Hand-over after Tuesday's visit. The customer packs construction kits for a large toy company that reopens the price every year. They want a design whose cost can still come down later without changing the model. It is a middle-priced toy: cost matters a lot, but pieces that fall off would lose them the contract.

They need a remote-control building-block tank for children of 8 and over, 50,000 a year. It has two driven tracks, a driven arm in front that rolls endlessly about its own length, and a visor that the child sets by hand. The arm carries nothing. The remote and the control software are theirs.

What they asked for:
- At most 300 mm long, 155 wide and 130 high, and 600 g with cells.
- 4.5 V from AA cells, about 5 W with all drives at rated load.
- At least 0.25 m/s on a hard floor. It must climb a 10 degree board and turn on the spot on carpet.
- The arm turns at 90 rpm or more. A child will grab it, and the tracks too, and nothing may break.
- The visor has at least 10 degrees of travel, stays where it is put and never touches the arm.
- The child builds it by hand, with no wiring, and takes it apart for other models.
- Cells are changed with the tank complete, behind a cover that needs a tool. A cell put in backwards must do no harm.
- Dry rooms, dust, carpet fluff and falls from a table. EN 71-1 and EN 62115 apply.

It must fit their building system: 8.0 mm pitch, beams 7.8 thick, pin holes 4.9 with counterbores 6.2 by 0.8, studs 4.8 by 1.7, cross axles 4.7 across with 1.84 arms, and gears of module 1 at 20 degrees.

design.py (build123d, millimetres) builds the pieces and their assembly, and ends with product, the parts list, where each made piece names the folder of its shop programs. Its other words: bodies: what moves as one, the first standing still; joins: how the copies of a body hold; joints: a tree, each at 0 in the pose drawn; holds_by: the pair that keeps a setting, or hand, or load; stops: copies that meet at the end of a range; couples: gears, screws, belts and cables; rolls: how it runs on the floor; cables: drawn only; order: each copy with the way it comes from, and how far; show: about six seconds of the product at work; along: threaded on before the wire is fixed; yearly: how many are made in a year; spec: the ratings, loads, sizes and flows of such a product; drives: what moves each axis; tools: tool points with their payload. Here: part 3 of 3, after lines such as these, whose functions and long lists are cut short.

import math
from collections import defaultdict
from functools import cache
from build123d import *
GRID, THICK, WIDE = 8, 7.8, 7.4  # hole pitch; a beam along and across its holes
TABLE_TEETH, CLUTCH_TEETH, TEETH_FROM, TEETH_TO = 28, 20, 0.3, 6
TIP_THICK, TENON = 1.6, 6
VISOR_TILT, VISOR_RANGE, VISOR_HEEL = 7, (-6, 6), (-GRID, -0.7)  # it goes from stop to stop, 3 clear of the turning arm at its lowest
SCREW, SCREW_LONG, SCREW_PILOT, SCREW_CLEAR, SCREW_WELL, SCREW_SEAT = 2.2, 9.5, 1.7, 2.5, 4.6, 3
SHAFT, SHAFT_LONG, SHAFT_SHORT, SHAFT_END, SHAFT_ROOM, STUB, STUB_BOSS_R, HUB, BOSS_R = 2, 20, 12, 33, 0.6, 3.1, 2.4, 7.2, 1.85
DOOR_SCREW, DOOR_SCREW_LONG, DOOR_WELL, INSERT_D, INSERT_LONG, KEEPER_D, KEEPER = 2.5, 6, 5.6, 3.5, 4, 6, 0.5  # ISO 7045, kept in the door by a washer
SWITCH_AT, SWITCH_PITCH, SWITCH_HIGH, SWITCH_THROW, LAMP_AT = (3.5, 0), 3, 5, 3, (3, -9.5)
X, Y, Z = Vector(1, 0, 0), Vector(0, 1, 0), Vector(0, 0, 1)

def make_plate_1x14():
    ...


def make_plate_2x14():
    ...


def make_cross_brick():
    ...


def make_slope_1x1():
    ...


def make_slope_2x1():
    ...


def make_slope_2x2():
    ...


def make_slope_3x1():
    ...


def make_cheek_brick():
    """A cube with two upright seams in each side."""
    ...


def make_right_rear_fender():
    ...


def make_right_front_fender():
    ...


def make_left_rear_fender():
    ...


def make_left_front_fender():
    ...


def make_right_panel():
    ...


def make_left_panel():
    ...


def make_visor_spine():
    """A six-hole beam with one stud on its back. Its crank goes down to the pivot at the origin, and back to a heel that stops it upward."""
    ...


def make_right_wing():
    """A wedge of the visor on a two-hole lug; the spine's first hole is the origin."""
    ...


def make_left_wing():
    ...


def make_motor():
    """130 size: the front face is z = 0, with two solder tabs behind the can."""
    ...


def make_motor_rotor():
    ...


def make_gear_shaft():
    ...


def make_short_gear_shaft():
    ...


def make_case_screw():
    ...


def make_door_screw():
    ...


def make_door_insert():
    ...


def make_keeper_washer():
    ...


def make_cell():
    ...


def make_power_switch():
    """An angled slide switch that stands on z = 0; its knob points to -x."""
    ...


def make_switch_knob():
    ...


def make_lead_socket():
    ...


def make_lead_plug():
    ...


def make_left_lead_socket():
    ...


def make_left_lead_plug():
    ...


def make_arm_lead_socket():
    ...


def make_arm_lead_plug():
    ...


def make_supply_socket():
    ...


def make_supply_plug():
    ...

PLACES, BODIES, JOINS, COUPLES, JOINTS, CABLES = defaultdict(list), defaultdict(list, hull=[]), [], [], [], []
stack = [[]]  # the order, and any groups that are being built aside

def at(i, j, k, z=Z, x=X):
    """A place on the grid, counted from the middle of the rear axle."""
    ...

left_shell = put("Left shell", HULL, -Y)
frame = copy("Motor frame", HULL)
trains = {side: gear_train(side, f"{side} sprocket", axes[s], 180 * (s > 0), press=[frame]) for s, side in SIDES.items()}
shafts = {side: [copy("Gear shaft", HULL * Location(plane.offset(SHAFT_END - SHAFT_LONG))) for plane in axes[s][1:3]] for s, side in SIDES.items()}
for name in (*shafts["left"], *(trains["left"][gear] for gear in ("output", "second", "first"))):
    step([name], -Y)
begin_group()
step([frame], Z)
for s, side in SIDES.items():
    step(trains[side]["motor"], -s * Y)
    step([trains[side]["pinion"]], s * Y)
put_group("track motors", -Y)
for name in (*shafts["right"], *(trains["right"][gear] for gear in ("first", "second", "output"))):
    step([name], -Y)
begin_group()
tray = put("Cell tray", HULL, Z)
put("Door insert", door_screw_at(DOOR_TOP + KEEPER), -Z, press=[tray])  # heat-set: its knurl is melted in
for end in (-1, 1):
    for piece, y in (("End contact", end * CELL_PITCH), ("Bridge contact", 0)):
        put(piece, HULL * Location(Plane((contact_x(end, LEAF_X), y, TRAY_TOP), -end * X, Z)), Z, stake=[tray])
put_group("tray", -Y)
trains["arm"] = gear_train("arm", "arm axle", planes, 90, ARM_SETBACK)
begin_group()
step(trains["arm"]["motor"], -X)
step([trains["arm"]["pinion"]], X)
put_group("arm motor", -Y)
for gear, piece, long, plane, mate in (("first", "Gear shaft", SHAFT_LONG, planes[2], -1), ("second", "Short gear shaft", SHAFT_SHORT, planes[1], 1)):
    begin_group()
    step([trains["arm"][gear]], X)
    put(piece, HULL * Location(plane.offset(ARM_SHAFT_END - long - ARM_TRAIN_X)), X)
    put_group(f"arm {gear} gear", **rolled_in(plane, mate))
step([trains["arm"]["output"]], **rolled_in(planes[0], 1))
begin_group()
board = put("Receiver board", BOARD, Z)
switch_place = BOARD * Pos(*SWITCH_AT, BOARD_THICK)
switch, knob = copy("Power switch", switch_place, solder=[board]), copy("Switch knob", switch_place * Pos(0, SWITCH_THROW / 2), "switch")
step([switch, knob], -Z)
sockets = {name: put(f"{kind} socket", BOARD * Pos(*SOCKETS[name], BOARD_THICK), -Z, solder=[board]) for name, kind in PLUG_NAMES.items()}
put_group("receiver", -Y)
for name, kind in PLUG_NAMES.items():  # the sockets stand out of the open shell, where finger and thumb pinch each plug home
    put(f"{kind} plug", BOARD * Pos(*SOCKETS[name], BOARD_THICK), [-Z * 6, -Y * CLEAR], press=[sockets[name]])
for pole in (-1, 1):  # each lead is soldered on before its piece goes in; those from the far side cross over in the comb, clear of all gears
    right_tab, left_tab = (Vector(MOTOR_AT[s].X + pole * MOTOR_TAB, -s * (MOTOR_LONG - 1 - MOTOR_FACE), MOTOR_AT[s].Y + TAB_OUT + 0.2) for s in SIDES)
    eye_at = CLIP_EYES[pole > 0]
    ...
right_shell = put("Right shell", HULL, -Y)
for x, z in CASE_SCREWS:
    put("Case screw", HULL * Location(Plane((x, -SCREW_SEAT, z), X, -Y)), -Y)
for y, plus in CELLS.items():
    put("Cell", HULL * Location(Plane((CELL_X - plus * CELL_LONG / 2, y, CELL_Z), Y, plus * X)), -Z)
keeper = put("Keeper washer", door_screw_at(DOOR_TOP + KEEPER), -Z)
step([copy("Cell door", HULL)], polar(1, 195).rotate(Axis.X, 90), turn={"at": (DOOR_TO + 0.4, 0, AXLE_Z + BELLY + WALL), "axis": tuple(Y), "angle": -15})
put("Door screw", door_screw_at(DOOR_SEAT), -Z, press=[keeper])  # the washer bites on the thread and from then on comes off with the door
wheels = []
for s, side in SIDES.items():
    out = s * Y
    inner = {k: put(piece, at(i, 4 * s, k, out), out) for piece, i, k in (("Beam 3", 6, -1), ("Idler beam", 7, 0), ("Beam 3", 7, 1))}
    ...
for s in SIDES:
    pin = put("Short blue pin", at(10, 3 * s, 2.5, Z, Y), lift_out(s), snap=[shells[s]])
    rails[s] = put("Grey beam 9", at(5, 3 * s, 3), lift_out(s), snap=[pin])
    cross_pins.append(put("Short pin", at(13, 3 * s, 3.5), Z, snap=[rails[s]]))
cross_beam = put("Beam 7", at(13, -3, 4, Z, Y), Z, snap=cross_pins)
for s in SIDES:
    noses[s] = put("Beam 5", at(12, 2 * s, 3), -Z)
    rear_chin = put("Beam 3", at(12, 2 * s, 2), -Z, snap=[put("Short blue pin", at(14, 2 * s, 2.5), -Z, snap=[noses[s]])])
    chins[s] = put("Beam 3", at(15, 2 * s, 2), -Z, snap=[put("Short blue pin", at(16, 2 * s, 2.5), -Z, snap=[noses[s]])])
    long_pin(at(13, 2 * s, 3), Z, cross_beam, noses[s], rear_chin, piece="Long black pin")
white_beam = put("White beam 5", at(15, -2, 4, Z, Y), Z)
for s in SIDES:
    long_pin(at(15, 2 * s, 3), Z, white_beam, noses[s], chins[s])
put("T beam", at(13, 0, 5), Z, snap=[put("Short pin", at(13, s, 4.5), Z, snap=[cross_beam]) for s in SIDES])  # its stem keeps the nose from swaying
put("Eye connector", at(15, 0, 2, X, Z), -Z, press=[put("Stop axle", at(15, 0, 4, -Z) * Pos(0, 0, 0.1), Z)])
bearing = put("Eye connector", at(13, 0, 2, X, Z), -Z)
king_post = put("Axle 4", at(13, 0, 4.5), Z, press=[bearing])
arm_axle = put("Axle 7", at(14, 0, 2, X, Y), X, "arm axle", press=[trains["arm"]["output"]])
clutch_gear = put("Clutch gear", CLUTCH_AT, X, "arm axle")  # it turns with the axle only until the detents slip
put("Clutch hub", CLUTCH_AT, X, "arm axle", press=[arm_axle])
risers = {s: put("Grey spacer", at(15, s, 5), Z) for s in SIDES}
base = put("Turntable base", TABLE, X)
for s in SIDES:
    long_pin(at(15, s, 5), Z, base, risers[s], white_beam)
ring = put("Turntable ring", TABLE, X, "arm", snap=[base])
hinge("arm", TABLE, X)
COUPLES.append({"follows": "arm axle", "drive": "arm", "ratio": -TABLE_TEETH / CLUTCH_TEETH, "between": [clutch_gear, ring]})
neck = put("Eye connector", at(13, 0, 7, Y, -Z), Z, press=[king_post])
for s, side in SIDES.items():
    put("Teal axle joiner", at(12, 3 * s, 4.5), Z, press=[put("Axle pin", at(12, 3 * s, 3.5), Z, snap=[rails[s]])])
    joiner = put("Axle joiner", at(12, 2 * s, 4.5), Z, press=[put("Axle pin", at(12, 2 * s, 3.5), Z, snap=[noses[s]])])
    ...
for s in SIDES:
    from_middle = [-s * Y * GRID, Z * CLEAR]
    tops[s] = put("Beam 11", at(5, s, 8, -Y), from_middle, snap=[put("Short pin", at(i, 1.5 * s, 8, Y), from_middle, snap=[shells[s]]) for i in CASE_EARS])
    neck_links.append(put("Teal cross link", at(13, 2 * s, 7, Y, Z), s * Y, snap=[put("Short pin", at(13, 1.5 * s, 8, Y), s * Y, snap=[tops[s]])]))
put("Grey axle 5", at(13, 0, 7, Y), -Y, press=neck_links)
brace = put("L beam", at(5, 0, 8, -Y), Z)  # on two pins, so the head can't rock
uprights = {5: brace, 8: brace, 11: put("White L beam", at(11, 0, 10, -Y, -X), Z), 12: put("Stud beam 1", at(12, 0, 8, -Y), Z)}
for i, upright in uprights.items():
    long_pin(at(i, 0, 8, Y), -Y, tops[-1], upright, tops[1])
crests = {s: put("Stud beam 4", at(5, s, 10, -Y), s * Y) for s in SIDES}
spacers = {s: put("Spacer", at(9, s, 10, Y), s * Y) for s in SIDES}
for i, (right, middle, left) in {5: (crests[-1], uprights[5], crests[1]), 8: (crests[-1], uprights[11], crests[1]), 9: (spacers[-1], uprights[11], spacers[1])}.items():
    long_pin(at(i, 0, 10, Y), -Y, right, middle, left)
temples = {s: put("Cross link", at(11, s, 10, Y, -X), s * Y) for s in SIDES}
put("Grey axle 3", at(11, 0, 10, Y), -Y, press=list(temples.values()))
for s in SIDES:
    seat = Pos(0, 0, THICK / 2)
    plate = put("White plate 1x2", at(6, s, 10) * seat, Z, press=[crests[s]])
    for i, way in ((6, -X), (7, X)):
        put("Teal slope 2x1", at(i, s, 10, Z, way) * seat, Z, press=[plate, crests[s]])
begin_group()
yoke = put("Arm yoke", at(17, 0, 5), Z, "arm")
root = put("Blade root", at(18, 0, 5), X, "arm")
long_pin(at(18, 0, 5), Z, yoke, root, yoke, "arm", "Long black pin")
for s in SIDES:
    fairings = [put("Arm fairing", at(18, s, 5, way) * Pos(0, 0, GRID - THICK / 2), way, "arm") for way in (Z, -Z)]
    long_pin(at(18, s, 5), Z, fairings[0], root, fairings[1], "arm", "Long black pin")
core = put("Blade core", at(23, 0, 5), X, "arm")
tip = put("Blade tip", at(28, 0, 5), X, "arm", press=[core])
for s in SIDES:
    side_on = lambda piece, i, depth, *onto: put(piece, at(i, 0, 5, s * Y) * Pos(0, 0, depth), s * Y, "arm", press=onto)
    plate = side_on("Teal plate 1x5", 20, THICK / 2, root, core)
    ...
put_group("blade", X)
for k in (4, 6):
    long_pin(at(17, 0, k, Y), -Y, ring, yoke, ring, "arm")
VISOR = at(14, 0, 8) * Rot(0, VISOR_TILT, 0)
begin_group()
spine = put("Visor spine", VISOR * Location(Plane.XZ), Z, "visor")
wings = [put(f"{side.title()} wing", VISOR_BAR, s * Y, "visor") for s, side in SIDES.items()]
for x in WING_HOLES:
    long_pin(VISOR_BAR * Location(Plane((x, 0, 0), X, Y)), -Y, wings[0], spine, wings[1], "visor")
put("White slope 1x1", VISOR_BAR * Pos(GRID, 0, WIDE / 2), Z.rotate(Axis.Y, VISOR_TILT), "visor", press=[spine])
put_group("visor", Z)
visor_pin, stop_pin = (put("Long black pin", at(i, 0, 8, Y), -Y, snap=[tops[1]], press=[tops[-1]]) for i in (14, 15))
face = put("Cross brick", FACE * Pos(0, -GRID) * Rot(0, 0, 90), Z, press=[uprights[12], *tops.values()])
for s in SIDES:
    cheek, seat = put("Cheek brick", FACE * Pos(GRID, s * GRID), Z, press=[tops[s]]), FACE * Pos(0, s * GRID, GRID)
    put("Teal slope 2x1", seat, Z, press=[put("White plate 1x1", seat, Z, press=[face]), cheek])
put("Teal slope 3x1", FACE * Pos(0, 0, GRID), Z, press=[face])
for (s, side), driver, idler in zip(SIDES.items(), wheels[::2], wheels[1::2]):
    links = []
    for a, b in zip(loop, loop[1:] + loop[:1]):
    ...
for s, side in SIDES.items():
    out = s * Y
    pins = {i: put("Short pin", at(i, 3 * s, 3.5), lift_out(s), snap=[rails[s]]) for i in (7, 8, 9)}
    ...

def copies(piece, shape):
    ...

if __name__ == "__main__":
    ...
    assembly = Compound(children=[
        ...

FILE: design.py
        *copies("White plate 1x14", make_plate_1x14()),  # White plate 1x14
        *copies("Grey plate 2x14", make_plate_2x14()),  # Grey plate 2x14
        *copies("Cross brick", make_cross_brick()),  # Cross brick
        *copies("Cheek brick", make_cheek_brick()),  # Cheek brick
        *copies("White slope 1x1", make_slope_1x1()),  # White slope 1x1
        *copies("Teal slope 2x1", make_slope_2x1()),  # Teal slope 2x1
        *copies("White slope 2x1", make_slope_2x1()),  # White slope 2x1
        *copies("Teal slope 2x2", make_slope_2x2()),  # Teal slope 2x2
        *copies("White slope 2x2", make_slope_2x2()),  # White slope 2x2
        *copies("Teal slope 3x1", make_slope_3x1()),  # Teal slope 3x1
        *copies("White slope 3x1", make_slope_3x1()),  # White slope 3x1
        *copies("Visor spine", make_visor_spine()),  # Visor spine
        *copies("Right wing", make_right_wing()),  # Right wing
        *copies("Left wing", make_left_wing()),  # Left wing
        *copies("Right rear fender", make_right_rear_fender()),  # Right rear fender
        *copies("Left rear fender", make_left_rear_fender()),  # Left rear fender
        *copies("Right front fender", make_right_front_fender()),  # Right front fender
        *copies("Left front fender", make_left_front_fender()),  # Left front fender
        *copies("Right panel", make_right_panel()),  # Right panel
        *copies("Left panel", make_left_panel()),  # Left panel
        *copies("Motor", make_motor()),  # Motor
        *copies("Motor rotor", make_motor_rotor()),  # Motor rotor
        *copies("Gear shaft", make_gear_shaft()),  # Gear shaft
        *copies("Short gear shaft", make_short_gear_shaft()),  # Short gear shaft
        *copies("Case screw", make_case_screw()),  # Case screw
        *copies("Door screw", make_door_screw()),  # Door screw
        *copies("Door insert", make_door_insert()),  # Door insert
        *copies("Keeper washer", make_keeper_washer()),  # Keeper washer
        *copies("Cell", make_cell()),  # Cell
        *copies("Power switch", make_power_switch()),  # Power switch
        *copies("Switch knob", make_switch_knob()),  # Switch knob
        *copies("Lead socket", make_lead_socket()),  # Lead socket
        *copies("Lead plug", make_lead_plug()),  # Lead plug
        *copies("Left lead socket", make_left_lead_socket()),  # Left lead socket
        *copies("Left lead plug", make_left_lead_plug()),  # Left lead plug
        *copies("Arm lead socket", make_arm_lead_socket()),  # Arm lead socket
        *copies("Arm lead plug", make_arm_lead_plug()),  # Arm lead plug
        *copies("Supply socket", make_supply_socket()),  # Supply socket
        *copies("Supply plug", make_supply_plug()),  # Supply plug
    ])

ABS, POM, NYLON = "ABS", "acetal (POM)", "PA6"
TEAL, WHITE, BLACK, GREY, DARK, BLUE, RED, TAN, ORANGE = "#1fb0aa", "#f2f2f0", "#1e1d20", "#b9b9bb", "#4a4a4f", "#1d4fb0", "#bf5543", "#b08a5c", "#e8701a"
MOTOR_NAME = "130 brushed DC motor 4.5 V 9500 rpm, stall 1.1 A, with knurled shaft and 100 nF suppression capacitor"
SWITCH_NAME = "angled slide switch SPDT 3 A with detent"
# A motor gives 4.1 N mm an ampere through 38.1 to 1 at 61%. On fresh cells: 200 rpm and 0.39 m/s on a hard floor, 170 rpm at the rated torque (0.36 A), and the peak at stall (0.91 A)
TRACK_RPM, TRACK_RATED, TRACK_PEAK, CLUTCH_SLIP = 200, 0.024, 0.077, 0.055
OUTER_STAGE, OUTER_EFFICIENCY = TABLE_TEETH / CLUTCH_TEETH, 0.9


def moulded(folder, material, colour):
    return {"folder": folder, "material": material, "finish": f"{colour} plastic"}


def drive(joint, train, peak=TRACK_PEAK, ratio=1, efficiency=1):
    rated, peak = (round(torque * ratio * efficiency, 3) for torque in (TRACK_RATED, peak))
    return {"joint": joint, "by": trains[train]["motor"], "rated": rated, "peak": peak, "speed": round(6 * TRACK_RPM / ratio), "brake": False}


PIECES = {
    "Right shell": moulded("right_shell", ABS, BLACK),
    "Left shell": moulded("left_shell", ABS, BLACK),
    "Motor frame": moulded("motor_frame", ABS, GREY),
    "Motor pinion": moulded("motor_pinion", NYLON, WHITE),
    "Compound gear": moulded("compound_gear", POM, WHITE),
    "Long gear": moulded("long_gear", POM, WHITE),
    "Output gear": moulded("output_gear", POM, ORANGE),
    "Cell door": moulded("cell_door", ABS, BLACK),
    "Sprocket": moulded("sprocket", ABS, TEAL),
    "Track link": moulded("track_link", POM, BLACK),
    "Spacer": moulded("spacer", ABS, BLACK),
    "Grey spacer": moulded("spacer", ABS, GREY),
    "Beam 2": moulded("beam_2", ABS, BLACK),
    "Beam 3": moulded("beam_3", ABS, BLACK),
    "Beam 5": moulded("beam_5", ABS, BLACK),
    "White beam 5": moulded("beam_5", ABS, WHITE),
    "Beam 7": moulded("beam_7", ABS, BLACK),
    "Grey beam 9": moulded("beam_9", ABS, GREY),
    "Beam 11": moulded("beam_11", ABS, BLACK),
    "Idler beam": moulded("idler_beam", ABS, BLACK),
    "L beam": moulded("l_beam", ABS, BLACK),
    "White L beam": moulded("l_beam", ABS, WHITE),
    "T beam": moulded("t_beam", ABS, BLACK),
    "Stud beam 1": moulded("stud_beam_1", ABS, BLACK),
    "Stud beam 4": moulded("stud_beam_4", ABS, BLACK),
    "Cross link": moulded("cross_link", ABS, BLACK),
    "Teal cross link": moulded("cross_link", ABS, TEAL),
    "Eye connector": moulded("eye_connector", ABS, BLACK),
    "Teal eye connector": moulded("eye_connector", ABS, TEAL),
    "Bush": moulded("bush", ABS, GREY),
    "Axle joiner": moulded("axle_joiner", ABS, BLACK),
    "Teal axle joiner": moulded("axle_joiner", ABS, TEAL),
    "Short pin": moulded("short_pin", POM, BLACK),
    "Short blue pin": moulded("short_pin", POM, BLUE),
    "Long pin": moulded("long_pin", POM, BLUE),
    "Long black pin": moulded("long_pin", POM, BLACK),
    "Stub pin": moulded("stub_pin", POM, GREY),
    "Axle pin": moulded("axle_pin", POM, BLUE),
    "Axle 2": moulded("axle_2", POM, RED),
    "Axle 3": moulded("axle_3", POM, BLACK),
    "Grey axle 3": moulded("axle_3", POM, GREY),
    "Axle 4": moulded("axle_4", POM, BLACK),
    "Grey axle 5": moulded("axle_5", POM, GREY),
    "Axle 7": moulded("axle_7", POM, BLACK),
    "Stop axle": moulded("stop_axle", POM, TAN),
    "Clutch gear": moulded("clutch_gear", NYLON, BLACK),
    "Clutch hub": moulded("clutch_hub", POM, BLACK),
    "Turntable base": moulded("turntable_base", NYLON, BLACK),
    "Turntable ring": moulded("turntable_ring", POM, BLACK),
    "Arm yoke": moulded("arm_yoke", ABS, BLACK),
    "Arm fairing": moulded("arm_fairing", ABS, TEAL),
    "Blade root": moulded("blade_root", ABS, DARK),
    "Blade core": moulded("blade_core", ABS, RED),
    "Blade tip": moulded("blade_tip", ABS, DARK),
    "White plate 1x1": moulded("plate_1x1", ABS, WHITE),
    "Teal plate 1x1": moulded("plate_1x1", ABS, TEAL),
    "White plate 1x2": moulded("plate_1x2", ABS, WHITE),
    "Teal plate 1x5": moulded("plate_1x5", ABS, TEAL),
    "White plate 1x14": moulded("plate_1x14", ABS, WHITE),
    "Grey plate 2x14": moulded("plate_2x14", ABS, DARK),
    "Cross brick": moulded("cross_brick", ABS, WHITE),
    "Cheek brick": moulded("cheek_brick", ABS, BLACK),
    "White slope 1x1": moulded("slope_1x1", ABS, WHITE),
    "Teal slope 2x1": moulded("slope_2x1", ABS, TEAL),
    "White slope 2x1": moulded("slope_2x1", ABS, WHITE),
    "Teal slope 2x2": moulded("slope_2x2", ABS, TEAL),
    "White slope 2x2": moulded("slope_2x2", ABS, WHITE),
    "Teal slope 3x1": moulded("slope_3x1", ABS, TEAL),
    "White slope 3x1": moulded("slope_3x1", ABS, WHITE),
    "Visor spine": moulded("visor_spine", ABS, GREY),
    "Right wing": moulded("right_wing", ABS, TEAL),
    "Left wing": moulded("left_wing", ABS, TEAL),
    "Right rear fender": moulded("right_rear_fender", ABS, WHITE),
    "Left rear fender": moulded("left_rear_fender", ABS, WHITE),
    "Right front fender": moulded("right_front_fender", ABS, TEAL),
    "Left front fender": moulded("left_front_fender", ABS, TEAL),
    "Right panel": moulded("right_panel", ABS, TEAL),
    "Left panel": moulded("left_panel", ABS, TEAL),
    "Cell tray": {**moulded("cell_tray", ABS, BLACK), "set": True},
    "End contact": {"folder": "end_contact", "material": "phosphor bronze", "finish": "nickel", "flexible": True},
    "Bridge contact": {"folder": "bridge_contact", "material": "phosphor bronze", "finish": "nickel", "flexible": True},
    "Receiver board": {"folder": "receiver_board", "material": "FR4", "finish": "green"},
    "Motor": {"bought": MOTOR_NAME, "material": "steel", "finish": "zinc steel", "grams": 16.3},
    "Motor rotor": {"bought": MOTOR_NAME, "material": "steel", "finish": "steel", "grams": 0.7},
    "Gear shaft": {"bought": f"ISO2338 {SHAFT}x{SHAFT_LONG}"},
    "Short gear shaft": {"bought": f"ISO2338 {SHAFT}x{SHAFT_SHORT}"},
    "Case screw": {"bought": f"TAPPING {SCREW}x{SCREW_LONG}"},
    "Door screw": {"bought": f"ISO7045 M{DOOR_SCREW}x{DOOR_SCREW_LONG}"},
    "Door insert": {"bought": f"INSERT M{DOOR_SCREW}x{INSERT_LONG}"},
    "Keeper washer": {"bought": f"nylon retaining washer for M{DOOR_SCREW}, {KEEPER_D} x {KEEPER}", "material": "PA6", "finish": "white plastic", "grams": 0.02},
    "Cell": {"bought": "CELL AA", "grams": 23},
    "Power switch": {"bought": SWITCH_NAME, "material": "steel", "finish": "nickel", "grams": 0.9},
    "Switch knob": {"bought": SWITCH_NAME, "material": "PA6", "finish": f"{ORANGE} plastic", "grams": 0.1},
    "Lead socket": {"bought": "JST B2B-PH-K header, 2 A", "material": "PA6", "finish": "white plastic", "grams": 0.15},
    "Lead plug": {"bought": "JST PHR-2 plug with crimp contacts, 2 A", "material": "PA6", "finish": "white plastic", "grams": 0.15},
    "Left lead socket": {"bought": "JST B3B-PH-K header, 2 A", "material": "PA6", "finish": "white plastic", "grams": 0.2},
    "Left lead plug": {"bought": "JST PHR-3 plug with crimp contacts, 2 A", "material": "PA6", "finish": "white plastic", "grams": 0.2},
    "Arm lead socket": {"bought": "JST B4B-PH-K header, 2 A", "material": "PA6", "finish": "white plastic", "grams": 0.25},
    "Arm lead plug": {"bought": "JST PHR-4 plug with crimp contacts, 2 A", "material": "PA6", "finish": "white plastic", "grams": 0.25},
    "Supply socket": {"bought": "JST B2B-XH-A header, 3 A", "material": "PA6", "finish": "white plastic", "grams": 0.3},
    "Supply plug": {"bought": "JST XHP-2 plug with crimp contacts, 3 A", "material": "PA6", "finish": "white plastic", "grams": 0.3},
}

product = {
    "name": "Remote-control building-block tank, a toy tracked robot",
    "yearly": 50000,
    "pieces": PIECES,
    "bodies": BODIES,
    "joins": JOINS,
    "joints": JOINTS + [
        {"name": "visor", "type": "hinge", "on": "hull", "moves": "visor", "at": tuple(VISOR.position), "axis": tuple(Y), "range": VISOR_RANGE, "holds_by": [visor_pin, spine]},
        {"name": "switch", "type": "slide", "on": "hull", "moves": "switch", "at": tuple(switch_place.position), "axis": tuple(Y), "range": [0, SWITCH_THROW], "holds_by": [switch, knob]},
    ],
    "stops": [{"joint": "visor", "at": VISOR_RANGE[0], "between": [spine, neck]}, {"joint": "visor", "at": VISOR_RANGE[1], "between": [spine, stop_pin]}],
    "couples": COUPLES,
    "rolls": {"along": tuple(X), "wheels": wheels},  # the wheels roll on the tracks' lower runs, and those lie on the floor
    "drives": [drive("right sprocket", "right"), drive("left sprocket", "left"), drive("arm", "arm", CLUTCH_SLIP, OUTER_STAGE, OUTER_EFFICIENCY)],
    "tools": [{"on": blade_nose, "at": tuple((at(29, 0, 5) * Pos(THICK / 2, TIP_THICK)).position), "payload_kg": 0}],  # the arm carries only itself
    # Rails: 3 x AA, 4.5 V, 1.1 A at rated load, 2.3 A with all motors stalled (the cells sag) -> "cells" leads -> J1 -> slide switch -> 1.5 A resettable fuse -> reverse-cell MOSFET -> VM.
    #   VM 4.5 V feeds three DRV8837 bridges (1.8 A each, with dead time, short-circuit and thermal cut-out): right track motor on J2, left track motor on J3, arm motor on J4, each by a 24 AWG pair, 0.9 A at stall.
    #   Each motor has a shunt, by which the controller cuts it after 2 s over 0.6 A (1.5 W) until the stick is let go, and a 0.5 A resettable fuse of its own in case that fails.
    #   A 5.6 V zener on VM takes what the motors give when the tank is pushed along switched off.
    #   3.3 V, 25 mA, from the regulator on VM feeds the controller, the bridges' logic, the 2.4 GHz radio and the status lamp.
    #   There are no brakes or encoders. The slide switch cuts all drives, and the controller stops them when the remote falls silent.
    #   The remote and the controller's program are left out
    "cables": CABLES,
    "order": stack[0],
    "show": [
        {"move": {"visor": -5}, "seconds": 0.5},
        {"move": {"roll": 250}, "seconds": 1.5},
        {"move": {"arm": 720}, "seconds": 2, "steady": True},
        {"move": {"roll": 0, "arm": 360}, "seconds": 1.5},
        {"move": {"visor": 0}, "seconds": 0.5},
    ],
    "spec": {"size": [262, 138, 115], "grams": 500, "volts": 4.5, "watts": 5},
}
